We need a self-driving robot that fetches small totes in cleanrooms and narrow production lines, where people now carry them by hand. It pulls a tote off a rack or machine, stows it on board and drives a batch to the next station. Our customer runs the fleet and pays for its own repairs, so a technician has to get at the drives, battery and tyres on site, and two people must be able to push a dead robot out of the way. Count on 100 a year. It's a middle-priced product: cost matters, but downtime hurts more.

The totes exist: 390 wide, 300 deep and 280 mm high with their tray, 15 kg full. The tray has a 14 mm rim along both sides, 29 mm above its foot, and two slots of 42 x 14 mm in its floor. We want five on board, under cover. Racks stand on either side of the lane, with levels from 250 to 1,400 mm above the floor. A tote's front may be 150 mm from the robot's side and 10 mm out of place sideways, with 55 mm free on each side of it. From rack to on-board place should take 20 s at most.

Keep it within 1.2 m long, 0.75 m wide and 2.2 m high, and 250 kg empty. It has to turn on the spot inside a 1.8 m circle, drive at 1 m/s and manage 5 % ramps, fully loaded. Six hours on a charge; our chargers are for 48 V batteries, and it should dock by itself or take a plug. People walk around it all day, so it must notice them on every side and never crush a hand or foot. If a tote snags in a rack, the robot must not tip over. Surfaces get wiped down, so no loose cables or dirt traps outside.

**Design reasoning**

**Five totes in a narrow lane**

Two columns of totes side by side would be 780 mm wide before any wall, over the 750 limit. A second column behind the first adds 300 mm to a robot that is already 1,054 long. So the totes stand in one column, in a tower at the rear that is open only toward the picker. The pitch is 333: 280 for the tote, 26 for the shelf's front edge and 12 to lift a tote over its stops leave 15 spare. The lowest shelf is at 246, the top one at 1,578, and the roof at 1,995.

One picker rides up and down in front of the tower. It swivels from one side of the lane, past the tower, to the other, so one mechanism serves both racks and all shelves.

The picker's platform hangs below its floor. If it stopped above the 136 mm deck, the lowest rack level would be about 286. It therefore sinks into a well in the base, and reaches totes from about 225 to 1,580 above the floor.

**Wheels that keep their grip**

Laden, with a sixth tote in the picker, the robot is about 290 kg, so a 5 % ramp takes 290 × 9.81 × 0.05 = 142 N. Drive wheels at mid-length would give the smallest turning circle, but the well and the lift's slot are there. The axle sits 226 mm behind the middle, and the front corner then turns on a radius of 791.

Four twin-wheel castors carry the corners. Rigid drive wheels could hang free at the foot of a ramp, where the floor falls away by about 7 mm at the axle (0.05 × 176 × 628 / 804). Each wheel therefore trails on a sprung rocker with almost 11 mm of travel each way. The spring is compressed by 20 mm at 32 N/mm; through arms of 63 and 135 this puts 300 N on the wheel, and the unit's own weight brings it to about 350. The pivot is 54 above the floor, so each newton of forward pull adds 54/135 = 0.4 N of load. Braking loses the same amount.

A 400 W servo with brake and 20:1 reducer turns each 150 mm wheel at 2.5 rev/s, which is 1.18 m/s. The drivers cap torque at 20 N·m, or 267 N a wheel.

**Lifting without a screw**

Carriage, picker and tote come to about 50 kg, or 490 N. A 20 mm ballscrew with a 20 mm lead would need 1,500 rpm for 0.5 m/s, but over 1.8 m its 17 mm core whirls near 1,430 rpm even with both ends fixed. Two AT5 belts, 25 wide, do it instead, on one cross shaft so that both sides rise together. The servo gives 1.27 × 20 × 0.9 / 0.0318 = 718 N continuously. Its brake holds 2.2 × 20 / 0.0318 = 1,380 N. While the arms are out, the driver allows only 40 N more than it takes to raise a full tote slowly, in case one catches from above.

The masts are 145 x 32 aluminium extrusions. One section carries the size 20 rail, the shelf slots and the screw ports. Two blocks on each rail, 202 apart, take the overhang.

**Reaching into the rack and still turning**

The tips travel 550 mm. A single slide would need an arm of about 635, which sweeps some 60 mm past the base's side as it turns. Three stages keep the sweep to about 352 mm from the swivel's axis, 27 past the skirt. A belt moves the middle stage, and a return belt makes the tip run twice as far.

Beside a centred tote an arm's tip takes 28 mm with its cover and screw heads. The nose of the middle stage, which passes the front of a tote that stands near, takes 40 with its return idler. A 10 mm error makes that 50, within the 55 allowed. Cones on the noses lead in a tote that stands up to 12 aside. Ledges then lift the tray by its rim, and small fingers swing behind it. Dragging a tote at a friction of 0.3 would take 44 N; the 100 W reach servo could give 90 N at the tips continuously and about 270 at its peak, and is capped at 70, so that a snagged tote does not pull the robot over.

The middle stages are 8 mm steel, three times as stiff as aluminium of that thickness. Both arms stand on a solid 12 mm floor plate, on a crossed-roller ring with an open centre for cables. The swivel's drive is capped at 20 N·m.

**Making a hundred a year**

The chassis is laser-cut S235, welded, then drilled and tapped in a jig. The white covers are cut, and most of them folded, from 1.5 mm steel or 1.5 to 2.5 mm aluminium and powder coated, with relief at the corners and bends no tighter than the sheet's thickness. The other stages, the beams and the belt clamps are milled or laser-cut 6061, while pins and hubs are turned. Masts and the tower's rear posts are sawn from extrusions, the only pieces that need a die. The swivel's belt guard, a closed curved box, is sintered nylon. Motors, reducers, rails, bearings, belts, castors and electronics are bought, except for the power board and two IO boards, which are made to our own layout.

**People close by**

Three scanners look out just above the deck, at the front right corner, the left rear corner and the tail. In the lift's last 70 mm the platform itself breaks the front scanner's plane. There the lift crawls at 20 mm/s, and 25 N on a safety edge or pad sends it back up. Three stop buttons cut all five drives.

**Cables that move**

A flat cable hangs in a loop behind the left mast for the lift. Two round cables lie in a loose spiral under the swivel, and half a turn only winds them tighter. Each finger's lead rides on the back of its return belt. The rest run inside the covers, except those clipped to the carriage and the short leads under the picker's floor. On top of that floor the code reader's lead lies in the groove of an acetal strip, 7 high, which stays 1 below a tote's tray.

**Building and mending it**

The welded chassis takes castors, wheel units, electronics and battery first; then come masts, lift shaft, shelves, top plate and belts. Carriage and picker are built on the bench. Covers go on last and come off first.

The lowest shelf is the lid over fuse, terminals and drive units. With it and the base shell off and the spring slack, a key through the chassis wall frees a wheel. The same spring screw, backed off through a hole in that shelf, unloads the wheel so that a dead robot rolls on its castors. A held button lifts the wheel brakes while there is power. With the lowest shelf, tail cover, rear panel and tail bar off, the battery comes out to the rear.

**Check against the brief**

- Size: met. 1,054 of 1,200 long, 676 of 750 wide over the main switch's knob, 1,995 of 2,200 high.
- Mass: estimated at 200 kg, to be weighed.
- Turning: the circle of 1,582 mm is met, against 1,800. The tyres give 169 N × 0.425 m = 72 N·m at a friction of 0.6, against an estimated 56 to swing the laden castors; to be tested.
- Speed: met at 1.18 m/s, where 1 is asked.
- Ramps: pull (142 N of the drivers' 534) and wheel travel (7 mm of almost 11) are met. Braking downhill is the weak side: at the same friction the tyres hold 340 N, which stops a full robot in about 1 m; the scanners' field has to be worked out for that. Square steps are outside its use.
- Room for five totes, rack levels (225 to 1,580 for 250 to 1,400), side clearance and 10 mm error (50 of 55 mm): met.
- Distance to the rack: met. A tote's front can be 177 mm from the skirt, and the brief needs 150.
- Top shelf: the lift has 14 mm left above it and the stops take 9. The remaining 5 must cover arm and mast sag, estimated at 4.5 at full reach; to be tested with a full tote.
- Stowing time: about 11 s from the axis speeds, without acceleration; to be tested.
- Six hours: 1,440 Wh allows 240 W on average; to be tested. The 48 V supply, dock and plug are met.
- Snagged tote: at the top rack level a pull of 120 N at 1.44 m would make 173 N·m. The tote's overhang adds about 65, and the arms' own weight (3.0 × 0.62 + 2.3 × 0.29) × 9.81 = 25, which comes to 263. The castors hold about 296 when they trail straight, but only about 250 when they are swung inward. The reach drive is therefore capped at 70 N at the tips, still above the 44 N of a dragged tote: 70 × 1.44 + 65 + 25 = 191 N·m, at the cost of a slower start. If the tote also catches from above, the lift's spare 40 N at 0.6 m adds 24, which makes 215. With an empty tote the lift has the missing load's 147 N to spare as well: 70 × 1.44 + 25 + 187 × 0.6 = 238 N·m, close to the 250, which rests on the estimated mass; to be worked out again once the robot is weighed, then tested.
- People: missed. The scanners have no assured safety rating: they must be bought to performance level d, as ISO 3691-4 asks, and will need more room than the 40 mm ones drawn. Their places, brackets and openings in the covers have to be worked out for that size; then coverage and stopping distance are to be tested. That no hand or foot is crushed isn't shown either: the force wherever a gap closes, between picker, shelves and rack and at the skirt, has to be worked out and measured.
- Wiping down: missed. No cable hangs loose outside, but those fixed to the carriage and under the picker's floor, and the arms' belts and rails, lie open to dust; particle release is to be tested. The open cables need covers, which have to be worked out round the turning arms: these pass the carriage's guide plates with only 8 mm to spare. The buyer should name the cleanroom class, and say whether belts and rails may be wiped with the arms run out.
- Repairs: access is met; pushing by two people is to be tested. Downtime isn't known until each repair has been timed.
- Price: not costed; parts and work have to be priced for 100 a year before release.

The model below has neither the rated scanners nor the covers for the open cables yet. Both must be in it before its release.

design.py (build123d, millimetres) builds the pieces and their assembly, and ends with product, the parts list, where each made piece names the folder of its shop programs. Its other words: bodies: what moves as one, the first standing still; joins: how the copies of a body hold; joints: a tree, each at 0 in the pose drawn; stops: copies that meet at the end of a range; couples: gears, screws, belts and cables; rolls: how it runs on the floor; springs: their two ends; cables: drawn only; order: each copy with the way it comes from, and how far; show: about six seconds of the product at work; along: threaded on before the wire is fixed; slings: cloth or cord fast to two bodies; carries: the load of its use; yearly: how many are made in a year; spec: the ratings, loads, sizes and flows of such a product; drives: what moves each axis; tools: tool points with their payload. Part 1 of 6:

FILE: design.py
"""Tote-picking mobile robot: a driven base, a closed shelf tower, a belt lift and a swivelling picker with two telescopic arms.

The robot drives toward +x, and its left side is +y. Covers and frame plates are drawn about the datum of their
sub-assembly (base, carriage, picker); pieces that repeat or turn are drawn about their own axis or seat.
"""

import math
from functools import cache
from typing import NamedTuple

from build123d import *


X, Y, Z = Vector(1, 0, 0), Vector(0, 1, 0), Vector(0, 0, 1)
SIDES = (1, -1)
CUT = Mode.SUBTRACT

# ---------------------------------------------------------------- screws

PITCH = {3: 0.5, 4: 0.7, 5: 0.8, 6: 1, 8: 1.25, 12: 1.75}
CLEARANCE = {3: 3.4, 4: 4.5, 5: 5.5, 6: 6.6, 8: 9}
CAP_HEAD = {3: 5.5, 4: 7, 5: 8.5, 6: 10, 8: 13}
HEAVY_WASHER = {4: 1.6, 6: 3}  # DIN 7349, thickness
STANDARD = {"Cap": "ISO4762", "Button": "ISO7380", "Sunk": "ISO10642", "Set": "ISO4026"}


class Screws(NamedTuple):
    """Like screws side by side: grip is what they pass before their thread, seats lie under their heads, sink is a counterbore's depth."""

    head: str
    d: float
    length: float
    grip: float
    way: Vector
    seats: list
    sink: float = 0

    def both(self, across=Y):
        """With their mirror images; the screws point along the mirror."""
        return self._replace(seats=[*self.seats, *self.mirrored(across).seats])

    def mirrored(self, across=Y):
        flip = lambda v: Vector(v) - across * (2 * Vector(v).dot(across))
        return self._replace(way=flip(self.way), seats=[flip(p) for p in self.seats])

    def moved(self, at):
        point = lambda p: (at * Pos(Vector(p))).position
        return self._replace(way=point(self.way) - at.position, seats=[point(p) for p in self.seats])

    def within(self, at):
        """As a piece that stands at that place sees them."""
        return self.moved(at.inverse())


def frame(origin, z=Z, x=None):
    return Location(Plane(origin, x_dir=x, z_dir=z))


def circle_of(count, pcd, z, start=0):
    angles = [math.radians(start + 360 * k / count) for k in range(count)]
    return [(pcd / 2 * math.cos(a), pcd / 2 * math.sin(a), z) for a in angles]


def span(middle, size):
    return middle - size / 2, middle + size / 2


# ---------------------------------------------------------------- base

THIN, PANEL = 1.5, 2  # the two sheet gauges of the covers
BASE_REAR, BASE_FRONT, BASE_HALF, BASE_CORNER = -532, 516, 322, 81
BASE_MIDDLE = (BASE_REAR + BASE_FRONT) / 2
DECK, SHELL_FOOT, BEVEL = 136, 38, 18
SKIRT_Z, SKIRT_PROUD, SKIRT_RIM, SKIRT_SEAM = (28, 44), 3, 33.5, 274
CHASSIS_Z, CHASSIS_INSET = (30, 40), 3
WELL_FRONT, WELL_HALF, SLOT_FRONT, SLOT_HALF, WELL_REAR = 320, 153, 58, 295, -20
TRENCH_REAR, TRENCH_HALF = -10, 224  # the well's low-walled rear end, under the cross beam
WALL_Y, WALL_REAR, WALL_TOP, RIB_FRONT, RIB_TOP = (308, 311), -389, 198, 420, 64
RECESS_X, RECESS_Z = (114, 281), (69, 106)
SWITCH_X, SOCKET_X, CONNECTOR_Z = 151, 247, 86
NOSE_WINDOW, NOSE_OPENING = (68, 15), (62, 9)
SCANNER_D, SCANNER_RISE, SCANNER_PLATE_T = 40, 20, 5
SCANNERS = [(424, -283), (-440, 291), (-507, 190)]
SCANNER_SLOT_Y, SCANNER_SLOT_TOP = (90, 214), 160  # in the rear panel's foot
FLANK_SLOT_FRONT, FLANK_SLOT_Z = -250, (140, 155)  # the corner scanner looks forward through the left plinth and along that flank
SCANNER_SCREWS = Screws("Button", 3, 10, SCANNER_PLATE_T, Z, [(s * 13, 0, -SCANNER_PLATE_T) for s in SIDES])
DECK_POSTS = [(x, s * y) for x, y in ((78, 178), (310, 292), (470, 130), (-400, 298)) for s in SIDES]
DECK_POST_D, DECK_POST_LENGTH = 12, DECK - THIN - CHASSIS_Z[1]
DECK_POST_SCREWS = Screws("Sunk", 4, 20, 10, Z, [(x, y, CHASSIS_Z[0]) for x, y in DECK_POSTS])
SKIRT_AT = Pos(BASE_MIDDLE, 0, SKIRT_Z[0])
END_SKIRT_SCREWS = Screws("Button", 4, 10, PANEL, Z, [(300, 300, 0), (502, 190, 0)]).both()
SIDE_SKIRT_SCREWS = Screws("Button", 4, 10, PANEL, Z, [(x, 300, 0) for x in (-250, 10, 250)])
WELL_SCREWS = Screws("Button", 4, 10, THIN, -Z, [(x, 125, CHASSIS_Z[1] + THIN) for x in (0, 290)]).both()
SHELL_LIP = 18  # folded into the well
SHELL_SCREWS = Screws("Button", 3, 6, THIN, X, [(WELL_FRONT - THIN, 100, DECK - 10)]).both()
CONNECTOR_SCREWS = Screws("Button", 3, 6, THIN, Y, [(x, -WALL_Y[1] - THIN, 52) for x in (115, 198, 280)])
DOCK_Z, DOCK_DEPTH, TAIL_BAR_T, TAIL_BAR_Z = 76, 12, 5, (56, 96)  # charging contacts in the tail, on a bar between the posts

# Castors and sprung drive wheels
CASTORS = [(BASE_MIDDLE + e * 402, s * 225) for e in SIDES for s in SIDES]
CASTOR_D, CASTOR_TRAIL, CASTOR_HEIGHT, CASTOR_ROOM = 65, 25, 95, 124
CASTOR_TRACK, CASTOR_HUB, CASTOR_TREAD, CASTOR_CROWN = 20, 18, 16, 30  # twin wheels with crowned treads, which roll round each other when the robot turns on the spot
BRACKET_T, BRACKET_LENGTH, BRACKET_WIDTH = 6, 138, 90
BRACKET_TOP = CASTOR_HEIGHT + BRACKET_T
CASTOR_SCREWS = Screws("Cap", 6, 12, 5, Z, [(a * 28, b * 28, CASTOR_HEIGHT - 5) for a in SIDES for b in SIDES])
SCANNER_PLATE_SCREWS = Screws("Cap", 5, 10, SCANNER_PLATE_T, -Z, [(30, s * 13, BRACKET_TOP + SCANNER_PLATE_T) for s in SIDES])
WHEEL_D, WHEEL_WIDTH, RIM_D, WHEEL_Y, AXLE_X = 150, 25, 120, 200, -234
AXLE_Z = WHEEL_D / 2
# With the lowest shelf out and its spring slack, a wheel draws 12 outward off its reducer and lifts out past the mast. A key reaches its screws through the chassis wall
WHEEL_SEAT, WHEEL_WEB, WHEEL_KEY_HOLE, WHEEL_KEY_X = 11, 8, 24, AXLE_X - 16
# A rocker trails from a low pivot: its wheel rises and drops 11, bears 350 N, and gains 0.4 N for each newton that it pulls forward.
ROCKER_ARM, ROCKER_T, ROCKER_Y, ROCKER_SWING, SPRING_ARM = 135, 8, 186, 4.6, 63
PIVOT_X, PIVOT_Z, PIVOT_D, BUSH_D = AXLE_X + ROCKER_ARM, 54, 12, 16
ROCKER_HUB_D, ROCKER_HUB_Y, LUG_T, LUG_R, LUG_Y = 26, (130, 200), 10, 14, (117.5, 202.5)
ROCKER_LUG_TOP, ROCKER_LUG_WIDTH, CHEEK_Y, SPRING_Y = 42, 42, 132, 154
SPRING_WIRE, SPRING_D, SPRING_COILS, SPRING_FITTED, SPRING_FREE = 5, 40, 4.5, 70, 90
SPRING_FOOT = PIVOT_Z + ROCKER_LUG_TOP
SPRING_POST_D, ROCKER_PLAY = 12, 6  # the post's diameter, and the rocker's play each way between the buffers on it
ROCKER_BUFFER = SPRING_FOOT - ROCKER_T - ROCKER_PLAY - CHASSIS_Z[1]
SPRING_X, SPRING_POST_TOP, SPRING_CAP_TOP = PIVOT_X - SPRING_ARM, SPRING_FOOT + ROCKER_PLAY + ROCKER_BUFFER, SPRING_FOOT + SPRING_FITTED + 6
SPRING_POST_SCREWS = Screws("Sunk", 8, 30, 10, Z, [(SPRING_X, SPRING_Y, CHASSIS_Z[0])])
# A cap's screw is long enough to draw the free spring down. Backed off through a hole in the lowest shelf, it unloads its wheel, and a dead robot rolls on its castors
SPRING_CAP_SCREWS = Screws("Cap", 8, 55, SPRING_CAP_TOP - SPRING_POST_TOP, -Z, [(SPRING_X, SPRING_Y, SPRING_CAP_TOP)])
DRIVE_PILOT, DRIVE_RATIO = 64, 20  # size 64 flange reducer: M5 on the 31.5 circle of ISO 9409-1
DRIVE_SCREWS = Screws("Cap", 4, 14, 6, Z, circle_of(8, 79, 14, 22.5))
WHEEL_SCREWS = Screws("Cap", 5, 16, WHEEL_WEB, -Z, circle_of(8, 31.5, WHEEL_SEAT + WHEEL_WEB))

# Supply and control units on the chassis
BATTERY_X, BATTERY_HALF, BATTERY_TOP = (-508, -350), 155, 216
BATTERY_TERMINALS = {name: (BATTERY_X[1] + 14, y, z) for name, y, z in (("plus", -62, 180), ("minus", -138, 180), ("charge", -100, 150), ("data", -138, 150))}
TERMINAL = (26, 20)
BATTERY_SCREWS = Screws("Cap", 6, 12, 3, -Z, [(x, BATTERY_HALF + 8, CHASSIS_Z[1] + 3) for x in (-496, -362)]).both()
UNIT_SIZES = {"Servo driver": (140, 30, 78), "Computer": (130, 100, 50), "Safety controller": (90, 45, 70), "Contactor": (44, 44, 62), "Fuse holder": (60, 26, 30),
              "Brake resistor": (100, 22, 40), "Converter": (100, 48, 28), "Small driver": (76, 46, 26), "Precharge relay": (44, 30, 40), "Charge relay": (44, 30, 40)}
UNIT_EAR, SOCKET_HEIGHT = 3, 10
CONTACTOR_X, RELAY_X, SOCKET_RELAY_Y, DOCK_RELAY_Y = -296, -328, -75, -150
UNITS = [*(("Servo driver", (190, y), 0) for y in (182, 228, 274)), ("Brake resistor", (305, 218), 90), ("Computer", (385, 0), 90), ("Safety controller", (395, 135), 0),
         ("Contactor", (CONTACTOR_X, 82), 90), ("Fuse holder", (-290, -80), 90), ("Converter", (298, -220), 90), ("Precharge relay", (RELAY_X, 140), 90),
         *(("Charge relay", (RELAY_X, y), 90) for y in (SOCKET_RELAY_Y, DOCK_RELAY_Y))]
POWER_BOARD, POWER_BOARD_AT = (110, 70), Pos(170, -212, CHASSIS_Z[1])
IO_BOARD, BASE_IO_AT = (100, 60), Pos(395, -132, CHASSIS_Z[1])
POWER_PLUGS = [(-45, -4), *((16 * k, 24) for k in range(-2, 3))]  # inlet, three drivers, lift cable, braking resistor
IO_PLUGS = [*((x, 23) for x in (-27, -3, 16, 32)), *((x, -23) for x in (-24, -8, 8, 24)), (43, -8)]  # four for the bus, two for switches, two for servos, one for safety edges
BOARD_T, BOARD_RISE, BOARD_MARGIN, BOARD_CORNER, BOARD_HOLE = 1.6, 8, 5, 3, 3.2
NOSE_BRACKET_REAR = 446
NOSE_BRACKET_SCREWS = Screws("Button", 4, 10, PANEL, -Z, [(456, 26, CHASSIS_Z[1] + PANEL)]).both()

# ---------------------------------------------------------------- tower

HEIGHT, TOWER_HALF, PANEL_FOOT, PANEL_REAR, PANEL_LIP, PANEL_CHAMFER = 1995, 316, 172, -452, 29, 18
TOWER_CORNER, STOP_Z = 60, 712
TOWER_REAR = PANEL_REAR - TOWER_CORNER
HEADER_X, HEADER_Z, CHEEK_Z = -60, 1921, 1893
TOP_Z = (HEIGHT - PANEL - 10, HEIGHT - PANEL)
MAST_FRONT, MAST_DEPTH, MAST_IN, MAST_THICK = -82, 145, 243, 32
MAST_REAR, MAST_OUT = MAST_FRONT - MAST_DEPTH, MAST_IN + MAST_THICK
SLOT_X = [-216 + 22 * k for k in range(4)]
SLOT_MOUTH, SLOT_LIP, SLOT_WIDTH, SLOT_DEPTH = 5, 2, 9, 7.5
MAST_PORTS, MAST_DOWELS, DOWEL = [(-106, 259), (-161, 263), (-212, 263)], [(-94, 252), (-221, 269)], (6, 16)
MAST_REBATE = (21, 6)  # in the outer front corner, for the belt's jaw
POST, POST_Y = 30, 230
POST_X, LINER_Y = TOWER_REAR + PANEL + POST / 2, POST_Y + POST / 2
COLUMN_PORTS = [*MAST_PORTS, (POST_X, POST_Y)]
MAST_FOOT_SCREWS = Screws("Button", 8, 30, 10, Z, [(x, y, CHASSIS_Z[0]) for x, y in MAST_PORTS])
POST_FOOT_SCREWS = Screws("Sunk", 8, 30, 10, Z, [(POST_X, POST_Y, CHASSIS_Z[0])])
COLUMN_HEAD_SCREWS = Screws("Sunk", 8, 30, 10, -Z, [(x, y, TOP_Z[1]) for x, y in COLUMN_PORTS])
SHELF_PITCH, SHELF_FRONT, SHELF_EDGE, SHELF_BACK = 333, -139, 22, 30
SHELF_Z = [246 + SHELF_PITCH * k for k in range(5)]
HANGER = (10, 3)  # the spacers that a shelf hooks over
HANGER_SCREWS = Screws("Button", 4, 10, HANGER[1] + SLOT_LIP, Y, [(SLOT_X[k], MAST_IN - HANGER[1], -13) for k in (0, 2)])
SHELF_BACK_SCREWS = Screws("Button", 4, 10, PANEL, -X, [(POST_X + POST / 2 + PANEL, POST_Y, 18)]).both()
TOTE_STOP, TOTE_STOP_BEVEL, TOTE_STOP_AT = (40, 12, 9), 3, (-252, 169)
TOTE_STOP_SCREWS = Screws("Button", 3, 10, PANEL, Z, [(TOTE_STOP_AT[0] + s * 12, TOTE_STOP_AT[1], -PANEL) for s in SIDES])
STRIP_WIDTH, STRIP_Y = 146, (-170, 0, 170)
STRIP_HOLES, STRIP_HOLE_Z = (-57, -11), -14
STRIP_SCREWS = Screws("Button", 3, 6, PANEL, -X, [(SHELF_FRONT + PANEL, y + dy, STRIP_HOLE_Z) for y in STRIP_Y for dy in STRIP_HOLES])
CLIP_PLACES = [frame((x, MAST_IN, z), -Y, X * way) for z in (519, 1878) for x, way in ((SLOT_X[1], -1), (SLOT_X[2], 1))]
CLIP_SCREWS = Screws("Button", 3, 8, PANEL + SLOT_LIP, -Z, [(0, s * 4, PANEL) for s in SIDES])
SENSOR_X, SENSOR_RISE, SENSOR_FACE = -359, 16, (24, 26)
SENSOR_SCREWS = Screws("Button", 3, 6, PANEL, -Z, [(s * 18, 0, PANEL) for s in SIDES])
LINER_SCREWS = Screws("Button", 4, 10, PANEL, -Y, [(POST_X, LINER_Y + PANEL, z) for z in (330, 850, 1400, 1930)])
PLINTH_SCREWS = Screws("Button", 4, 10, PANEL, -Y, [(POST_X, LINER_Y + PANEL, z) for z in (152, 183)])
REAR_SCREWS = Screws("Button", 4, 10, PANEL, X, [(TOWER_REAR, POST_Y, z) for z in (215, 650, 1080, 1510, 1950)])
TAIL_STANDOFF = 20  # with a washer, between tail cover and post
TAIL_SCREWS = Screws("Button", 3, 6, THIN, X, [(BASE_REAR, POST_Y, 110)])
TAIL_BAR_X = TOWER_REAR + PANEL - TAIL_BAR_T
TAIL_BAR_SCREWS = Screws("Button", 4, 12, TAIL_BAR_T, X, [(TAIL_BAR_X, POST_Y, z) for z in span(DOCK_Z, 22)])
DOCK_SCREWS = Screws("Button", 4, 16, DOCK_DEPTH, X, [(TAIL_BAR_X - DOCK_DEPTH, 58, DOCK_Z)]).both()
PANEL_RETURN, PANEL_BUFFERS = 14, [(MAST_REAR + 6, -MAST_OUT, z) for z in (STOP_Z, 1300)]
PANEL_STUDS, PANEL_STUD_Z = (-20, -330), 186
PANEL_PINS = [(-100, 298), (-400, 298)]
ROOF_STUDS = [(x, s * 150) for x in (-200, -480) for s in SIDES]
LEDGE_Z, STEP_Z = 155, 65
BOX_COVER_SCREWS = Screws("Button", 3, 6, THIN, Y, [(-98, MAST_IN - THIN, z) for z in (165, 208)])
HEADER_SCREWS = Screws("Button", 3, 6, THIN, Y, [(x, MAST_IN - THIN, 1905) for x in (-98, -134)])
RISER_X, RISER_CLIPS = -322, (340, 560, 900, 1250, 1600)  # the leads to isolator and stop button
ANTENNA_AT, ANTENNA_THREAD = frame((-410, TOWER_HALF, 1850), Y, X), 22
REAR_FITTINGS_Y = -175
RIGHT_STOP_AT = frame((-267, -TOWER_HALF, STOP_Z), -Y, X)
LEFT_STOP_AT = frame((-385, TOWER_HALF, STOP_Z), Y, X)
REAR_STOP_AT, RELEASE_AT, BEACON_AT = (frame((TOWER_REAR, REAR_FITTINGS_Y, z), -X, Y) for z in (STOP_Z, 1045, 1710))  # on the rear panel, the first two between shelves, the beacon above the top one
REAR_CLIPS = (300, 600, 930, 1260, 1600)
SURROUND_D, SURROUND_THREAD = 72, 58
ISOLATOR_AT, ISOLATOR, KNOB_DROP = frame((-263, -TOWER_HALF, 1837), -Y, X), (55, 84, 16), 14
ISOLATOR_SCREWS = Screws("Button", 4, 8, PANEL, Z, [(0, y, -PANEL) for y in (-36, 30)])
TOTE_FRONT, TOTE_DEPTH, TOTE_HALF, TOTE_HEIGHT, TOTE_KNEE, TOTE_RIM = -126, 300, 195, 280, 133, (29, 36)

# ---------------------------------------------------------------- lift

LIFT_RANGE, LIFT_OVERRUN = (-850, 522), 12  # from the range to the stops
LIFT_X, LIFT_Z, IDLER_Z, LIFT_SHAFT_D, LIFT_RATIO = -120, 110, 1940, 20, 20
LIFT_TEETH, BELT_PITCH, LIFT_PULLEY_D, LIFT_BELT_T = 40, 5, 62.5, 1.5  # AT5: 200 mm a turn; a belt's thickness is that of its back
PULLEY_Y, BELT_Y = (276, 305), (278, 303)
LIFT_KEY, LIFT_KEY_DEPTH, LIFT_KEYS = (6, 28), 3.5, (28, sum(PULLEY_Y) / 2)  # DIN 6885
KEY_STOP_SCREWS = Screws("Cap", 3, 6, 0, -X, [(LIFT_SHAFT_D / 2 - LIFT_KEY_DEPTH, 0, LIFT_KEYS[0] + LIFT_KEY[1] / 2 + 4)])  # its head shuts the reducer's key in
# A ratchet on the square of the shaft's left end, behind a plug in the shell, winds the carriage up against its brake with 65 N m
WINDING_SQUARE, WINDING_Y, WINDING_HOLE = 14, (308, 317), 28  # DIN 79
CIRCLIP_GROOVE_D, CIRCLIP_GROOVE_Y, CIRCLIP_T = 19, (305.1, 306.4), 1.2  # DIN 471
SHAFT_PLAY = 0.01  # g6, so that the long shafts slide through their bearings, pulleys and reducers
CARTRIDGE_D, CARTRIDGE_FLANGE = 48, 6
SEAT_6004, SEAT_6001, SEAT_6800 = 41.99, 27.99, 18.99  # bearing seats, M7
CARTRIDGE_AT = frame((LIFT_X, MAST_IN, LIFT_Z), Y, X)
CARTRIDGE_SCREWS = Screws("Button", 4, 10, CARTRIDGE_FLANGE, Z, circle_of(4, 57, -CARTRIDGE_FLANGE, 45))
LIFT_GEAR, SMALL_GEAR = 64, 42  # the cubes of the right-angle reducers
GEAR_FOOT_SCREWS = Screws("Button", 6, 60, LIFT_Z - LIFT_GEAR / 2 - CHASSIS_Z[0], Z, [(LIFT_X + a * 24, b * 24, CHASSIS_Z[0]) for a in SIDES for b in SIDES])
TENSION_INSET = 8  # from the mast's outer face
TENSION_SCREWS = Screws("Sunk", 6, 60, TOP_Z[1] - IDLER_Z - 7, -Z, [(LIFT_X, MAST_OUT - TENSION_INSET, TOP_Z[1])])
RAIL_Y, RAIL_FOOT, RAIL_LENGTH, RAIL_WIDTH, RAIL_HEIGHT, RAIL_PITCH = 259, 60, 1800, 20, 17.5, 60  # size 20 profile rail
RAIL_HOLES = [RAIL_FOOT + RAIL_PITCH * (k + 0.5) for k in range(RAIL_LENGTH // RAIL_PITCH)]
RAIL_SCREWS = Screws("Cap", 5, 20, 9, -X, [(MAST_FRONT + 9, RAIL_Y, z) for z in RAIL_HOLES], 8.5)
BLOCK_HEIGHT, BLOCK_WIDTH, BLOCK_LENGTH = 30, 44, 77

CARRIAGE_Z = 948
CARRIAGE = Pos(0, 0, CARRIAGE_Z)
GUIDE_X, GUIDE_Y, GUIDE_TOP = (MAST_FRONT + BLOCK_HEIGHT, MAST_FRONT + BLOCK_HEIGHT + 15), (235, 305), 335
BLOCK_Z = (100, 302)
BEAM_X, BEAM_HALF, BEAM_HEIGHT, BEAM_CHAMFER, BEAM_FOOT = (10, 50), 285, 65, 8, (211, 18)
BLOCK_SCREWS = Screws("Cap", 5, 20, 15, -X, [(GUIDE_X[1], RAIL_Y + a * 16, z + b * 18) for z in BLOCK_Z for a in SIDES for b in SIDES])
BEAM_SCREWS = Screws("Cap", 8, 80, BEAM_X[0] - GUIDE_X[0], X, [(GUIDE_X[0], y, z) for y in (247, 273) for z in (20, 53)])
BEAM_FOOT_SCREWS = Screws("Cap", 5, 25, 12, Z, [(30, 112, -12)], 6).both()
# Each belt end lies on 12 teeth of its jaw, good for 1050 N, and is squeezed by four bolts, two on each side of the belt
BELT_FRONT, BELT_MIDDLE, BELT_SQUEEZE = LIFT_X + LIFT_PULLEY_D / 2, sum(BELT_Y) / 2, 0.2
JAW_LENGTH, JAW_WIDTH, JAW_LAND, JAW_T, JAW_Z = 120, 41, 26, 12, sum(BLOCK_Z) / 2
JAW_GAPS, JAW_GAP, JAW_FLANKS = 24, (2.5, 1.2), 60  # AT5: a gap's floor and depth
BACKING_X = (BELT_FRONT + LIFT_BELT_T - BELT_SQUEEZE, GUIDE_X[0])
JAW_SCREWS = Screws("Cap", 4, 45, GUIDE_X[0] - BELT_FRONT, -X, [(GUIDE_X[0], BELT_MIDDLE + s * 16, JAW_Z + dz) for s in SIDES for dz in (-45, -15, 15, 45)])
# Each backing slides a whole tooth in the guide plate's slots. Its screws are tightened last, with the carriage on its buffers and both belts tensioned, so that the belts share the load
BACKING_TRAVEL = BELT_PITCH
BACKING_SCREWS = Screws("Cap", 6, 30, GUIDE_X[1] + HEAVY_WASHER[6] - GUIDE_X[0], -X, [(GUIDE_X[1] + HEAVY_WASHER[6], BELT_MIDDLE, JAW_Z + dz) for dz in (-40, 0, 40)])
GUIDE_POCKETS = [  # through the plate: along y, in z, corner radius
    ("relief for the outer bolts' heads", (302, 323), span(JAW_Z, JAW_LENGTH), 7),
    ("relief for the arms", (MAST_IN - 21, MAST_IN), span(JAW_Z, 130), 7),  # their idlers pass it with 8 to spare, as they pass the masts
    *(("slot for a bolt's head", span(y, 8), span(z, 8 + BACKING_TRAVEL), 4) for _, y, z in JAW_SCREWS.seats if y < BELT_MIDDLE),
    *(("slot for the backing", span(y, CLEARANCE[6]), span(z, CLEARANCE[6] + BACKING_TRAVEL), CLEARANCE[6] / 2) for _, y, z in BACKING_SCREWS.seats),
]
BLADE_T, BLADE_Z, BLADE_REAR, BLADE_HEIGHT = 3, (273, 333), -305, 36
BLADE_SCREWS = Screws("Button", 5, 16, BLADE_T, -Y, [(sum(GUIDE_X) / 2, GUIDE_Y[1] + BLADE_T, sum(BLADE_Z) / 2 + dz) for dz in (-20, 0, 20)])
FLAT_CABLE_Y, FLAT_CABLE_T, FLAT_CABLE_TAIL, CABLE_ANCHOR_Z = (256, 268), 5, 24, 1020
FEED_X, FEED_CLIPS, GUIDE_CLIPS = -211, range(200, 1100, 170), (170, 250)  # the lift's two cables, clipped to the left mast and guide plate
FLAT_CABLE_SQUEEZED = FLAT_CABLE_T - 0.4
CABLE_CLAMP_SCREWS = Screws("Button", 3, 12, 3 + FLAT_CABLE_SQUEEZED, -Z, [(s * 8, 0, 3 + FLAT_CABLE_SQUEEZED) for s in SIDES])  # one on each side of the cable
BEAM_SPACER_Y = 260
BLIND_X, BLIND_Y, BLIND_T, CASSETTE_D = -6, span(BEAM_SPACER_Y, 48), 0.5, 36
CASSETTE_SCREWS = Screws("Button", 4, 10, 2, -Z, [(x, BEAM_SPACER_Y, CHASSIS_Z[1] + 2) for x in (8, 24)])
BLIND_SCREWS = Screws("Button", 3, 10, 3 + BLIND_T, Z, [(BLIND_X + 8, BEAM_SPACER_Y + s * 14, -3 - BLIND_T) for s in SIDES])
BUFFER_AT, BUFFER_HEIGHT = (-45, BEAM_SPACER_Y), CARRIAGE_Z + LIFT_RANGE[0] - LIFT_OVERRUN - CHASSIS_Z[1]
RAIL_STOP, TOP_BUFFER_X = (35, RAIL_WIDTH, 52), 27  # a block over the rail's end, from which a buffer hangs in front of the rail
RAIL_STOP_AT = Pos(MAST_FRONT, RAIL_Y, CARRIAGE_Z + BLOCK_Z[1] + BLOCK_LENGTH / 2 + LIFT_RANGE[1] + LIFT_OVERRUN + BUFFER_HEIGHT)
RAIL_STOP_SCREWS = Screws("Cap", 5, 40, 29, -X, [(29, 0, z) for z in (20, 44)], 6)
LIMIT_SENSOR_X, MAST_OUTLET_Z = -183, 68
LIMIT_SENSOR_Z = [CARRIAGE_Z + sum(BLADE_Z) / 2 + end + math.copysign(BLADE_HEIGHT / 2 + 1, end) for end in LIFT_RANGE]  # the blade trips them 1 past the range, and the lift's driver stops within 7

PLATFORM_FRONT, PLATFORM_HALF, PLATFORM_TOP, PLATFORM_T, PLATFORM_CHAMFER = 310, 145, 56, 10, 18
RIB_T, RIB_Y = 15, 132
RIB_SCREWS = Screws("Cap", 8, 60, BEAM_X[1] - BEAM_X[0], X, [(BEAM_X[0], RIB_Y, z) for z in (13, 35)])
PLATFORM_SCREWS = Screws("Sunk", 6, 25, PLATFORM_T, -Z, [(x, RIB_Y, PLATFORM_TOP) for x in (90, 185, 280)])
PLATFORM_COVER_SCREWS = Screws("Button", 3, 8, THIN, Z, [(x, RIB_Y, 0) for x in (120, 250)])
# Safety edges and pads lie under every rim that passes the deck's edge, and under the picker's floor
EDGE_WIDTH, EDGE_T, PAD_SIZE = 8, 5, (BEAM_X[1] - BEAM_X[0], 66)
EDGE_LENGTHS = {"Side edge": 232, "Front edge": 276, "Floor edge": 340}
SIDE_EDGE_X, SIDE_EDGE_Y, FRONT_EDGE_RISE = 172, PLATFORM_HALF - 6, 12
FLOOR_EDGE_X, FLOOR_EDGE_Y, FLOOR_SIDE_EDGE_Y, EDGE_LEAD_HOLE = 211, 252, -38, (-98, -200)

# ---------------------------------------------------------------- swivel

SWIVEL_X, SWIVEL_RANGE, SWIVEL_RATIO = 240, (-3, 183), 30
RING_BORE, RING_D, RING_WIDTH, RING_SEAT = 55, 120, 15, 2  # crossed-roller ring RU85
RING_AT = Pos(SWIVEL_X, 0, PLATFORM_TOP - RING_SEAT)
RING_SCREWS = Screws("Cap", 5, 16, 9.6, -Z, circle_of(8, 105, 9.6, 22.5), 5.4)
HUB_FLANGE, HUB_SPIGOT, HUB_BORE = 6, 50, 40
SWIVEL_TEETH, SWIVEL_PULLEYS, SWIVEL_BELT_T, SWIVEL_BELT_Z = (80, 16), (126, 24.2), 1.7, (PLATFORM_TOP + 21.5, PLATFORM_TOP + 36.5)  # HTD 5M
PINION = (105, 75)
SWIVEL_GEAR_SCREWS = Screws("Button", 4, 20, PLATFORM_T + HEAVY_WASHER[4], -Z, [(PINION[0] + a * 15, PINION[1] + b * 15, PLATFORM_TOP + HEAVY_WASHER[4]) for a in SIDES for b in SIDES])
SWIVEL_STOP_R, SWIVEL_STOP_ANGLE, SWIVEL_STOP_D, SWIVEL_STOP_HEIGHT = 90, 105, 16, 48
HOME_SENSOR = (172, -112)
ZERO_ANGLE, ZERO_ANGLE_AT = (20, 25, 36), Pos(296, -127, PLATFORM_TOP) * Rot(0, 0, -45)  # foot, width and height
ZERO_ANGLE_SCREWS = Screws("Button", 3, 8, THIN, -Z, [(-14, 7, THIN)]).both()
SWIVEL_CENTRES = math.dist(PINION, (SWIVEL_X, 0))
GUARD_AT, GUARD_RADII, GUARD_HEIGHT, GUARD_WALL = frame((SWIVEL_X, 0, PLATFORM_TOP), Z, Vector(PINION[0] - SWIVEL_X, PINION[1], 0)), (69, 30), 42.5, 2
GUARD_SCREWS = Screws("Button", 3, 8, 3, -Z, [(-20, -72, 3), (-70, 27, 3), (SWIVEL_CENTRES + GUARD_RADII[1] + 6, 0, 3)])
SWIVEL_DRIVER_AT = frame((158, -20, PLATFORM_TOP - PLATFORM_T), -Z, Y)

# ---------------------------------------------------------------- picker: x across, y the way it reaches, z from its floor's underside

PICKER_Z = 1054
PICKER = Pos(SWIVEL_X, 0, PICKER_Z)
FLOOR_T, PICKER_REAR, FLOOR_FRONT, TRAY_HALF, TRAY_CORNER, TRAY_Z, TRAY_FRONT = 12, -260, 262, 229, 48, (-1, 35), -82
FLOOR_SCREWS = Screws("Sunk", 5, 60, 49, -Z, circle_of(8, 65, FLOOR_T))
HOOD_HALF, HOOD_FRONT, HOOD_TOP, HOOD_POST = 132, -50, 302, 20
ROOF_TOP, ROOF_HALF, ROOF_FRONT, ROOF_CORNER, ROOF_T = 331, 200, 278, (88, 40), 2.5
ROOF_REAR = PICKER_REAR + THIN - ROOF_T
HOOD_POST_AT = (HOOD_HALF - THIN - HOOD_POST / 2, PICKER_REAR + THIN + HOOD_POST / 2)
HOOD_POST_SCREWS = Screws("Sunk", 6, 25, FLOOR_T, Z, [(*HOOD_POST_AT, 0)])
HOOD_BACK_SCREWS = Screws("Button", 3, 6, THIN, Y, [(HOOD_POST_AT[0], PICKER_REAR, z) for z in (22, 153)])
HOOD_SIDE_SCREWS = Screws("Button", 3, 6, THIN, -X, [(HOOD_HALF, HOOD_POST_AT[1], z) for z in (46, 153, 283)])
HOOD_SILL_SCREWS = Screws("Button", 3, 8, THIN, Y, [(x, PICKER_REAR, FLOOR_T / 2) for x in (-98, 0, 98)])
HOOD_FOOT_SCREWS = Screws("Button", 3, 16, FLOOR_T, Z, [(118, y, 0) for y in (-170, -100)]).both(X)
ROOF_BACK_SCREWS = Screws("Button", 3, 8, ROOF_T, Y, [(HOOD_POST_AT[0], ROOF_REAR, 316)])
HOOD_GROMMET = (-150, 112)
HOOD_STUDS = [(s * 118, y) for s in SIDES for y in (-215, -90)]
TRAY_SCREWS = [Screws("Button", 3, 8, THIN, Y, [(152, PICKER_REAR, FLOOR_T / 2)]), Screws("Button", 3, 8, THIN, -X, [(TRAY_HALF, y, FLOOR_T / 2) for y in (-195, -92)])]
SIDE_BOX_Y, SIDE_BOX_OUT, SIDE_BOX_TOP = (-233, -88), 194, 177
SIDE_BOX_SCREWS = Screws("Button", 3, 6, THIN, X, [(HOOD_HALF - THIN, sum(SIDE_BOX_Y) / 2 + s * 40, SIDE_BOX_TOP - 14) for s in SIDES])
WEAR_STRIP_X, WEAR_STRIP, WEAR_STRIP_Y = 110, (30, 8), (-46, 260)
WEAR_STRIP_SCREWS = Screws("Cap", 4, 12, 3, -Z, [(WEAR_STRIP_X, y, FLOOR_T + 3) for y in (-22, 107, 236)], 5)
BORE_CAP_WIDTH, BORE_CAP_Y, BORE_CAP_GROOVE = 50, (HOOD_FRONT + 1, 64), (12.4, 5.8, 14)  # the groove's width, depth and front end
BORE_CAP_SCREWS = Screws("Cap", 4, 12, 3, -Z, [(16, y, FLOOR_T + 3) for y in (-40, 40)], 5).both(X)
CAMERA_AT = frame((0, HOOD_FRONT - THIN, 270), Y, X)
CAMERA_SCREWS = Screws("Button", 3, 6, THIN, -Z, [(s * 32, 0, THIN) for s in SIDES])
READER_AT = frame((203, 158, 0), -Z, Y)
READER_LEAD_HOLE, READER_LEAD_D = (150, 100), 14  # passes the lead's plug
READER_SCREWS = Screws("Cap", 3, 16, 10, -Z, [(s * 13, -8, 10) for s in SIDES], 4)
LEAD_COVER_X, LEAD_COVER, LEAD_COVER_Y, LEAD_COVER_GROOVE = 147, (24, 7), (TRAY_FRONT + 2, 124), (4, 5, 104)  # width and height; the groove's width, depth and front end
LEAD_COVER_SCREWS = Screws("Cap", 4, 12, 3, -Z, [(LEAD_COVER_X - 6, y, FLOOR_T + 3) for y in (-60, 70)], 5)
REACH_DRIVER_AT, PICKER_IO_AT = frame((70, -130, FLOOR_T), Z, Y), frame((-62, -120, FLOOR_T), Z, Y)

# Telescopic arms, as the right one stands when drawn in
MID_OUT, MID_STROKE, REACH_RATIO = 222, 275, 10
MID_AT, TIP_AT = PICKER * Pos(0, MID_OUT, 0), PICKER * Pos(0, 2 * MID_OUT, 0)
TIP_X, TIP_Y, TIP_Z, NOSE_CHAMFER = (199, 220), (-125, 262), (46, 124), (16, 20)
TIP_CHANNEL, TIP_LAND, TIP_WEB = (74, 120), 209, 203
NOSE_BEVEL, NOSE_BEVEL_ANGLE, NOSE_CONE = 4.5, 30, (16, 8, 8)  # cone and bevel lead in a tote that stands up to 12 aside
TIP_SIGHT_HOLES = [(-38, 61), (245, 60)]
LEDGE_T, LEDGE_REACH, LEDGE_LENGTH, LEDGE_Y, ARM_LEDGE_Z = 2, 13, 292, 106, (43, 55)  # an angle, let into the tip stage, that carries a tote's tray by its rim
LEDGE_SCREWS = Screws("Sunk", 3, 8, LEDGE_T, X, [(TIP_X[0], LEDGE_Y + 35 * k, 51) for k in range(-2, 3)])
MID_X, MID_Y, MID_Z = (222, 230), (-190, 225), (75, 108)
FIXED_X, FIXED_Y, FIXED_Z = (243, 251), (-230, 205), (30, 108)
FIXED_NOTCH, FIXED_FOOT, FIXED_WINDOW = (122, 147), (221, 1), ((201, 212), (8, 24))  # the foot's front and underside
BAR_X, BAR_Y, BAR_Z = (211, FIXED_X[0]), (TRAY_FRONT + 2, 222), (FLOOR_T, 30)
BAR_SCREWS = Screws("Cap", 5, 25, 12, -Z, [(219, y, FLOOR_T + 12) for y in (-50, 50, 125, 205)], 6)
FIXED_SCREWS = Screws("Button", 5, 20, 8, -X, [(FIXED_X[1], y, 20) for y in (-68, 20, 100, 185)])
MINI_Z, MINI_LENGTH, MINI_WIDTH, MINI_HEIGHT, MINI_BLOCK = 89, 360, 12, 8, (27, 35, 13)  # size 12 miniature rail
MINI_HOLES = [17.5 + 25 * k for k in range(14)]
TIP_RAIL_AT, FIXED_RAIL_AT = frame((TIP_LAND, TIP_Y[0] + 2, MINI_Z), X, Y), frame((FIXED_X[0], MID_Y[0], MINI_Z), -X, Y)
MINI_RAIL_SCREWS = Screws("Cap", 3, 8, 3.5, -Z, [(MINI_HOLES[k], 0, 3.5) for k in (0, 2, 4, 6, 7, 9, 11, 13)], 4.5)
FRONT_BLOCKS, REAR_BLOCKS = (171.5, 207), (-172.5, -122.5)
MINI_BLOCK_SCREWS = Screws("Button", 3, 12, 9, -Z, [(a * 7.5, b * 10, MINI_BLOCK[2] + 9) for a in SIDES for b in SIDES])  # a washer keeps them off the floor of the block's 3.5 threads
ARM_STOP_D, ARM_STOP_HEIGHT, ARM_STOP_THREAD, ARM_OVERRUN = 12, 11, 6, 1  # a pin at each end of the fixed rail stands above the blocks' channel and meets their ends
ARM_STOP_Y = span(MID_Y[0] + MINI_LENGTH / 2, MINI_LENGTH + 2 * ARM_OVERRUN + ARM_STOP_D)
REACH_Y, REACH_Z, REACH_IDLER_Y, REACH_SHAFT_D = -210, 51, 170, 10
REACH_TEETH, REACH_PULLEY_D, REACH_BELT_X, REACH_BELT_T = 20, 30.7, (231.5, 241.5), 1.5  # AT5: 100 mm a turn; ten teeth in mesh bear 440 N
REACH_GEAR_SCREWS = Screws("Sunk", 4, 40, REACH_Z - SMALL_GEAR / 2, Z, [(a * 15, REACH_Y + b * 15, 0) for a in SIDES for b in SIDES])
# The idler stands on a steel slide in a window of the fixed stage: a screw from the front draws it to tension the belt and takes the pull, and two more clamp its flange
SLIDE_Y, SLIDE_HEIGHT, SLIDE_FLANGE, SLIDE_TRAVEL = (162, 188), 14, (4, 40), 6
SLIDE_FACE = FIXED_X[1] + SLIDE_FLANGE[0]
REACH_IDLER_SCREWS = Screws("Button", 5, 25, 13, X, [(FIXED_X[0] - 13, REACH_IDLER_Y, REACH_Z)])
SLIDE_SCREWS = Screws("Cap", 4, 12, SLIDE_FLANGE[0] + HEAVY_WASHER[4], -X, [(SLIDE_FACE + HEAVY_WASHER[4], sum(SLIDE_Y) / 2, z) for z in span(REACH_Z, 26)])
JACK_SCREWS = Screws("Cap", 4, 25, FIXED_Y[1] - SLIDE_Y[1], -Y, [(sum(FIXED_X) / 2, FIXED_Y[1], REACH_Z)])
# In the arms, every belt lies between a toothed jaw and a plain face. A land beside the belt takes the screws' force, and leaves the belt's back pinched by a tenth
PINCH, RUN_OUT, REACH_RUN = 0.1, 2, REACH_Z + REACH_PULLEY_D / 2
DRIVE_CLAMP_Y, DRIVE_CLAMP_TEETH, DRIVE_CLAMP_T, DRIVE_CLAMP_X = -160, 10, 6, (MID_X[0], REACH_BELT_X[1] + 0.5)
DRIVE_CLAMP_LENGTH, DRIVE_LAND = DRIVE_CLAMP_TEETH * BELT_PITCH, REACH_BELT_T - PINCH
MID_TAIL_Z = REACH_RUN + DRIVE_LAND + DRIVE_CLAMP_T
DRIVE_CLAMP_SCREWS = Screws("Sunk", 4, 20, 2 * DRIVE_CLAMP_T + DRIVE_LAND, Z, [(sum(MID_X) / 2, y, REACH_RUN - DRIVE_CLAMP_T) for y in span(DRIVE_CLAMP_Y, 25)])
BELT_GUARD_SCREWS = Screws("Button", 3, 8, THIN, -Z, [(BAR_X[0] + 4.5, y, BAR_Z[1] + THIN) for y in (0, 160)])
RETURN_X, RETURN_Y, RETURN_D, RETURN_BELT_Z, RETURN_BELT_T = sum(MID_X) / 2, (-182, 217), 13.9, (110, 116), 0.8  # AT3 on 15-tooth idlers
RETURN_PITCH, RETURN_CLAMP_TEETH, RETURN_GAP = 3, 14, (1.5, 1.1)  # 14 teeth bear 205 N
RETURN_CLAMP_LENGTH, RETURN_JAW_T, RETURN_LAND = RETURN_PITCH * RETURN_CLAMP_TEETH + 1, 5, RETURN_BELT_T - PINCH
CLAMP_FACE, RETURN_JAW_Z = RETURN_D / 2 + RETURN_LAND, (MID_Z[1] + 1, TIP_Z[1])
RETURN_JAW_SCREWS = Screws("Sunk", 3, 12, RETURN_JAW_T + RETURN_LAND, Z, [(k * 14, TIP_CHANNEL[1], -RETURN_JAW_T) for k in (-1, 0, 1)])
LEAD_T, LEAD_GROOVE = 0.5, (3.5, 0.7)  # the finger's flat lead passes a clamp in a groove behind the belt
RETURN_SCREWS = Screws("Button", 3, 16, 10, -Z, [(RETURN_X, y, MID_Z[1] + 10) for y in RETURN_Y])
TIP_CLAMP_Y, TIP_CLAMP_FOOT = TIP_Y[0] + RETURN_CLAMP_LENGTH / 2, 103.5  # it clears the arm's blocks by 1
TIP_CLAMP_SCREWS = Screws("Sunk", 4, 16, TIP_LAND - TIP_X[0], X, [(TIP_X[0], y, TIP_CLAMP_FOOT + 4) for y in span(TIP_CLAMP_Y, 26)])
ANCHOR_Y, ANCHOR_TAKE_UP = (129, 178), 5  # an anchor for each end of the open belt, on slots that tension it
ANCHOR_SCREWS = Screws("Cap", 4, 25, TIP_Z[1] + HEAVY_WASHER[4] - FIXED_Z[1], -Z, [(sum(FIXED_X) / 2 - RETURN_X, y, TIP_Z[1] + HEAVY_WASHER[4]) for y in span(0, 22)])
FINGER_X, FINGER_Z, FINGER_LENGTH, FINGER_T, FINGER_PIN_D, NOSE_WALL, FINGER_SWING = 211, 58, 50, 8, 6, 12, 110
FINGER_BUSH_D, FINGER_SERVO_Y, LEAD_GROOVE_Y, LEAD_Z = 8, (193, 239), 182, sum(RETURN_BELT_Z) / 2
FINGER_SERVO_SCREWS = Screws("Cap", 3, 16, 13, -X, [(FINGER_X + 5, y, FINGER_Z) for y in (198, 210)], 3)
TIP_COVER_Y = -31
TIP_COVER_SCREWS = Screws("Button", 3, 6, 1, -X, [(TIP_X[1] + 1, -22 + 57 * k, 70.5) for k in range(5)])
PUSHER_X, PUSHER_Y, PUSHER_Z = (160, TIP_X[0]), (-84, -48), (38, 68)
PUSHER_SCREWS = Screws("Cap", 4, 40, 30, X, [(TIP_X[0] - 30, y, sum(PUSHER_Z) / 2) for y in (-77, -66)], 9)
COVER_STANDOFF = 25
COVER_OUT, COVER_BEVEL, COVER_FOOT, COVER_LOW, COVER_FRONT = FIXED_X[1] + COVER_STANDOFF + THIN, 20, 36, 138, 186
ARM_COVER_SCREWS = Screws("Button", 3, 6, THIN, -X, [(COVER_OUT, y, 49) for y in (-187, 154)])


# ================================================================ features


def block(xs, ys, zs, mode=Mode.ADD):
    with Locations(tuple(sum(pair) / 2 for pair in (xs, ys, zs))):
        Box(*(abs(b - a) for a, b in (xs, ys, zs)), mode=mode)


def rod(d, starts, way, length, mode=Mode.ADD):
    with Locations(*(frame(p, way) for p in starts)):
        Cylinder(d / 2, length, align=(Align.CENTER, Align.CENTER, Align.MIN), mode=mode)


def ring(outer, inner, zs):
    turned([(inner / 2, zs[0]), (outer / 2, zs[0]), (outer / 2, zs[1]), (inner / 2, zs[1])])


def plate(points, plane, thickness, radius=0, mode=Mode.ADD):
    with BuildSketch(plane) as outline:
        Polygon(*points, align=None)
        if radius:
            fillet(outline.vertices(), radius)
    extrude(outline.sketch, amount=thickness, dir=plane.z_dir, mode=mode)


def slot(middle, length, width, plane, thickness, turn=0, mode=CUT):
    with BuildSketch(plane) as outline:
        with Locations(*middle):
            SlotOverall(length, width, rotation=turn)
    extrude(outline.sketch, amount=thickness, dir=plane.z_dir, mode=mode)


def rounded(us, vs, radius, plane, thickness):
    """A window with round corners, or a slot if it is only two radii wide."""
    sizes = [b - a for a, b in (us, vs)]
    if min(sizes) > 2 * radius + 0.01:
        plate(rect(us, vs), plane, thickness, radius, CUT)
    else:
        slot([(sum(us) / 2, sum(vs) / 2)], max(sizes), 2 * radius, plane, thickness, 90 * (sizes[1] > sizes[0]))


def turned(profile):
    with BuildSketch(Plane.XZ) as section:
        Polygon(*profile, align=None)
    revolve(section.sketch, Axis.Z)


def rect(us, vs):
    return [(us[0], vs[0]), (us[0], vs[1]), (us[1], vs[1]), (us[1], vs[0])]


def symmetric(points):
    """An outline from its half at +y."""
    return [*points, *((x, -y) for x, y in reversed(points))]


def at_x(x):
    """Faces +x; drawn in y and z."""
    return Plane.YZ.offset(x)


def at_y(y):
    """Faces -y; drawn in x and z."""
    return Plane.XZ.offset(-y)


def at_z(z, up=1):
    """Faces up, drawn in x and y; or down, drawn in x and -y."""
    return Plane((0, 0, z), x_dir=X, z_dir=Z * up)

def fold(face, a, b, height, t, angle=90, ends=(0, 0), outline=None, inside=None):
    """Folds a flange along a to b, the sharp corner of the sheet that lies under face, with an inside radius of t unless one is given.

    The flange lies left of a to b, and a positive angle folds it away from the face. At each end stands 0 (a free edge),
    the angle of the corner to the next flange, or "relief". Gives the flange's face: x along the fold, y away from it.
    """
    start, along = face.from_local_coords(a), face.from_local_coords(b) - face.from_local_coords(a)
    length, edge = along.length, Plane(start, x_dir=along, z_dir=face.z_dir)
    radius = (inside or t) + t * (angle > 0)
    back = radius * math.tan(math.radians(abs(angle) / 2))
    short = [t if end == "relief" else back + t if end >= 90 else back * 0.8 if end else 0 for end in ends]
    gaps = [t if end == "relief" else t * math.tan(math.radians(end / 2)) + 0.2 if end else 0 for end in ends]
    deep = [back + t if end == "relief" or end >= 90 else back for end in ends]
    trim = [(0, 0), (0, -deep[0]), (short[0], -deep[0]), (short[0], -back), (length - short[1], -back), (length - short[1], -deep[1]), (length, -deep[1]), (length, 0)]
    plate(list(dict.fromkeys(trim)), edge, -t, mode=CUT)
    with BuildSketch(Plane(edge.from_local_coords((0, -back)), x_dir=edge.x_dir, z_dir=-edge.y_dir)) as section:
        Polygon(*rect((short[0], length - short[1]), (-t, 0)), align=None)
    centre = edge.from_local_coords((0, -back, -math.copysign(radius, angle)))
    revolve(section.sketch, Axis(centre, edge.x_dir * -math.copysign(1, angle)), abs(angle))
    wall = Plane(start, x_dir=edge.x_dir, z_dir=edge.z_dir.rotate(Axis((0, 0, 0), edge.x_dir), -angle))
    plate([(u, max(v, back)) for u, v in outline or rect((gaps[0], length - gaps[1]), (0, height))], wall, -t)
    return wall


def clearance(*sets):
    """Clearance holes, with the countersinks or counterbores that the heads take."""
    for s in sets:
        rod(CLEARANCE[s.d], s.seats, s.way, s.grip, CUT)
        if s.head == "Sunk":
            with Locations(*(frame(p, s.way) for p in s.seats)):
                Cone(1.12 * s.d + 0.05, s.d / 2, 0.62 * s.d + 0.05, align=(Align.CENTER, Align.CENTER, Align.MIN), mode=CUT)
        if s.sink:
            rod(CAP_HEAD[s.d] + (1 if s.d > 3 else 0.5), s.seats, -s.way, s.sink, CUT)


def thread(d, mouths, way, depth):
    """Blind tapped holes, with the core drilled two pitches deeper."""
    rod(d, mouths, way, depth, CUT)
    rod(d - PITCH[d], mouths, way, depth + 2 * PITCH[d], CUT)


def tapped(*sets, through=0):
    """The threads that screws go into: blind, or through a wall of that thickness."""
    for s in sets:
        mouths = [Vector(p) + s.way * s.grip for p in s.seats]
        if through:
            rod(s.d, mouths, s.way, through, CUT)
        else:
            thread(s.d, mouths, s.way, s.length - s.grip + 2 * PITCH[s.d])


def clinch_holes(screws, thickness):
    """For M3 self-clinching nuts behind a sheet."""
    rod(4.2, [Vector(p) + screws.way * screws.grip for p in screws.seats], screws.way, thickness, CUT)


def threads_of(*sets):
    """The tapped holes of a bought unit."""
    holes = [(s, Vector(p) + s.way * s.grip) for s in sets for p in s.seats]
    return [{"male": False, "d": s.d, "pitch": PITCH[s.d], "from": p, "to": p + s.way * (s.length - s.grip + 2 * PITCH[s.d])} for s, p in holes]


def other_hand(piece, about=Plane.XZ):
    with BuildPart() as p:
        add(mirror(piece, about, mode=Mode.PRIVATE))
    return p.part


def unit_screws(name):
    length = UNIT_SIZES[name][0]
    return Screws("Button", 4, 10, UNIT_EAR, -Z, [(s * (length / 2 + 6), 0, UNIT_EAR) for s in SIDES])


def board_holes(size):
    return [(a * (size[0] / 2 - BOARD_MARGIN), b * (size[1] / 2 - BOARD_MARGIN)) for a in SIDES for b in SIDES]


def standoff_feet(size, at):
    return Screws("Cap", 3, 6, 0, -Z, [(x, y, 0) for x, y in board_holes(size)]).moved(at)


def base_outline(inset):
    """The left half of the base's plan, from the tail to the nose."""
    rear, front, half, corner = BASE_REAR + inset, BASE_FRONT - inset, BASE_HALF - inset, BASE_CORNER - inset * (2 - math.sqrt(2))
    return [(rear, half - corner), (rear + corner, half), (front - corner, half), (front, half - corner)]


UNIT_PLACES = [(name, Pos(*at, CHASSIS_Z[1]) * Rot(0, 0, turn)) for name, at, turn in UNITS]
SKIRT_PLACES = [SKIRT_AT, SKIRT_AT * Rot(0, 0, 180)]
BRACKET_PLACES = [Pos(x, y, 0) * Rot(0, 0, 180 * (x < 0)) for x, y in CASTORS]
SCANNER_PLACES = [Pos(x, y, BRACKET_TOP + SCANNER_PLATE_T) for x, y in SCANNERS]
SCANNER_PLATES = {"Front scanner plate": (BRACKET_PLACES[1], SCANNER_PLACES[:1]), "Rear scanner plate": (BRACKET_PLACES[2], SCANNER_PLACES[1:])}
ANCHOR_PLACES = [Pos(RETURN_X, y, 0) for y in ANCHOR_Y]
RETURN_JAW_PLACES = {side: frame((side * RETURN_D / 2, 0, 0), X * side, Y * side) for side in SIDES}  # on the outer and the inner run, about the belt's middle
DRIVE_CLAMP_AT = frame((0, DRIVE_CLAMP_Y, REACH_RUN), Z, -Y)
SLIDE_AT = Pos(FIXED_X[0], REACH_IDLER_Y, REACH_Z)
NOSE_PLANE = Plane((BASE_FRONT - BEVEL / 2, 0, DECK - BEVEL / 2), x_dir=Y, z_dir=X + Z)
SENSOR_PLACES = [frame((SENSOR_X, LINER_Y + PANEL, z + SENSOR_RISE), -Y, X) for z in SHELF_Z]
CABLE_ENDS = [frame((MAST_REAR, sum(FLAT_CABLE_Y) / 2, CABLE_ANCHOR_Z), -X, Y), frame((BLADE_REAR, sum(FLAT_CABLE_Y) / 2, CARRIAGE_Z + sum(BLADE_Z) / 2), -X, Y)]
SWIVEL_STOPS = [(SWIVEL_X + SWIVEL_STOP_R * math.cos(math.radians(SWIVEL_STOP_ANGLE)), s * SWIVEL_STOP_R * math.sin(math.radians(SWIVEL_STOP_ANGLE))) for s in SIDES]
SWIVEL_STOP_SCREWS = Screws("Cap", 8, 25, PLATFORM_T, Z, [(*at, PLATFORM_TOP - PLATFORM_T) for at in SWIVEL_STOPS])
FLAG_SCREWS = Screws("Cap", 6, 10, 0, Z, [(0, -SWIVEL_STOP_R, 0), (HOME_SENSOR[0] - SWIVEL_X, HOME_SENSOR[1], 0)])  # their heads are the swivel's stop dog and home flag


# ================================================================ base


@cache
def make_chassis_plate():
    thick = CHASSIS_Z[1] - CHASSIS_Z[0]
    with BuildPart() as p:
        plate(symmetric(base_outline(CHASSIS_INSET)), at_z(CHASSIS_Z[0]), thick, 3)
        rod(CASTOR_ROOM, [(x, y, CHASSIS_Z[0]) for x, y in CASTORS], Z, thick, CUT)
        drive_unit = [(36, 32), (36, ROCKER_Y - 10), (78, ROCKER_Y - 10), (78, MAST_IN - 0.5)]  # beside the motor, and beside rocker and wheel
        for s in SIDES:
            plate([(AXLE_X + e * dx, s * y) for e in SIDES for dx, y in drive_unit[::e]], at_z(CHASSIS_Z[0]), thick, 5, CUT)
        for xs, half in (((20, 280), 100), ((-485, -373), 125)):
            plate(rect(xs, (-half, half)), at_z(CHASSIS_Z[0]), thick, 20, CUT)
        clearance(DECK_POST_SCREWS, SPRING_POST_SCREWS.both(), GEAR_FOOT_SCREWS, MAST_FOOT_SCREWS.both(), POST_FOOT_SCREWS.both())
        tapped(WELL_SCREWS, BATTERY_SCREWS, NOSE_BRACKET_SCREWS, CASSETTE_SCREWS.both(), standoff_feet(POWER_BOARD, POWER_BOARD_AT), standoff_feet(IO_BOARD, BASE_IO_AT),
               *(unit_screws(name).moved(at) for name, at in UNIT_PLACES), *(s.moved(at) for s in (END_SKIRT_SCREWS, SIDE_SKIRT_SCREWS) for at in SKIRT_PLACES), through=thick)
        rod(6, [(BUFFER_AT[0], s * BUFFER_AT[1], CHASSIS_Z[0]) for s in SIDES], Z, thick, CUT)
        rod(DOWEL[0], [(x, y, CHASSIS_Z[0]) for x, y in symmetric(MAST_DOWELS)], Z, thick, CUT)
    return p.part


@cache
def make_chassis_wall():
    """Shows as the tower's plinth, and runs on under the deck as a rib."""
    thick, foot = WALL_Y[1] - WALL_Y[0], CHASSIS_Z[1]
    with BuildPart() as p:
        plate([(WALL_REAR, foot), (WALL_REAR, WALL_TOP), (-4, WALL_TOP), (-4, DECK - 16), (50, RIB_TOP), (RIB_FRONT, RIB_TOP), (RIB_FRONT, foot)], at_y(0), thick, 2)
        slot([(x, WALL_TOP) for x in PANEL_STUDS], 2 * (WALL_TOP - PANEL_STUD_Z) + 6, 4.5, at_y(0), thick, 90)
        rod(34, [(LIFT_X, 0, LIFT_Z)], -Y, thick, CUT)
        rod(WHEEL_KEY_HOLE, [(WHEEL_KEY_X, 0, AXLE_Z)], -Y, thick, CUT)
        rod(CONNECTOR_SCREWS.d, [(x, 0, z) for x, _, z in CONNECTOR_SCREWS.seats], -Y, thick, CUT)
    return p.part


def make_slotted_wall():
    """The left one, open from its rear edge for the corner scanner's beam."""
    with BuildPart() as p:
        add(make_chassis_wall())
        plate(rect((WALL_REAR - 5, FLANK_SLOT_FRONT), FLANK_SLOT_Z), at_y(0), WALL_Y[1] - WALL_Y[0], 2, CUT)
    return p.part


@cache
def make_castor_bracket():
    top, (x0, x1), (y0, y1) = at_z(BRACKET_TOP), span(0, BRACKET_LENGTH), span(0, BRACKET_WIDTH)
    with BuildPart() as p:
        plate(rect((x0, x1), (y0, y1)), top, -BRACKET_T)
        for a, b in (((x0, y0), (x0, y1)), ((x1, y1), (x1, y0))):
            fold(top, a, b, BRACKET_TOP - CHASSIS_Z[1], BRACKET_T)
        tapped(CASTOR_SCREWS, SCANNER_PLATE_SCREWS, through=BRACKET_T)
    return p.part


def scanner_plate(bracket, scanners):
    """Stands one scanner or two on a castor's bracket, free of the covers; about that castor"""
    places, face = [bracket.inverse() * at for at in scanners], at_z(BRACKET_TOP)
    knee = Vector(places[0].position.X, 35)
    with BuildPart() as p:
        with BuildSketch(face) as outline:
            for at in places:
                end = Vector(at.position.X, at.position.Y)
                SlotCenterPoint((knee + end) / 2, end, SCANNER_D)
        extrude(outline.sketch, amount=SCANNER_PLATE_T)
        rod(8, [at.position for at in places], -Z, SCANNER_PLATE_T, CUT)  # for the leads
        rod(8, [(x, y, BRACKET_TOP) for x, y, _ in CASTOR_SCREWS.seats if x > 0], Z, SCANNER_PLATE_T, CUT)  # over the tips of the castor's screws
        clearance(SCANNER_PLATE_SCREWS, *(SCANNER_SCREWS.moved(at) for at in places))
    return p.part


def make_front_scanner_plate():
    return scanner_plate(*SCANNER_PLATES["Front scanner plate"])


def make_rear_scanner_plate():
    return scanner_plate(*SCANNER_PLATES["Rear scanner plate"])


def make_tail_bar():
    """Leads the push of docking into the posts."""
    with BuildPart() as p:
        plate(rect((-LINER_Y, LINER_Y), TAIL_BAR_Z), at_x(TAIL_BAR_X), TAIL_BAR_T, 3)
        clearance(TAIL_BAR_SCREWS.both())
        tapped(DOCK_SCREWS, through=TAIL_BAR_T)
    return p.part


@cache
def make_pivot_lug():
    with BuildPart() as p:
        with BuildSketch():
            Circle(LUG_R)
            Polygon(*rect(span(0, 2 * LUG_R), (CHASSIS_Z[1] - PIVOT_Z, 0)), align=None)
            Circle(PIVOT_D / 2, mode=CUT)
        extrude(amount=LUG_T)
        rod(5, [(0, 0, LUG_T / 2)], Y, LUG_R, CUT)  # for the pin's set screw
    return p.part
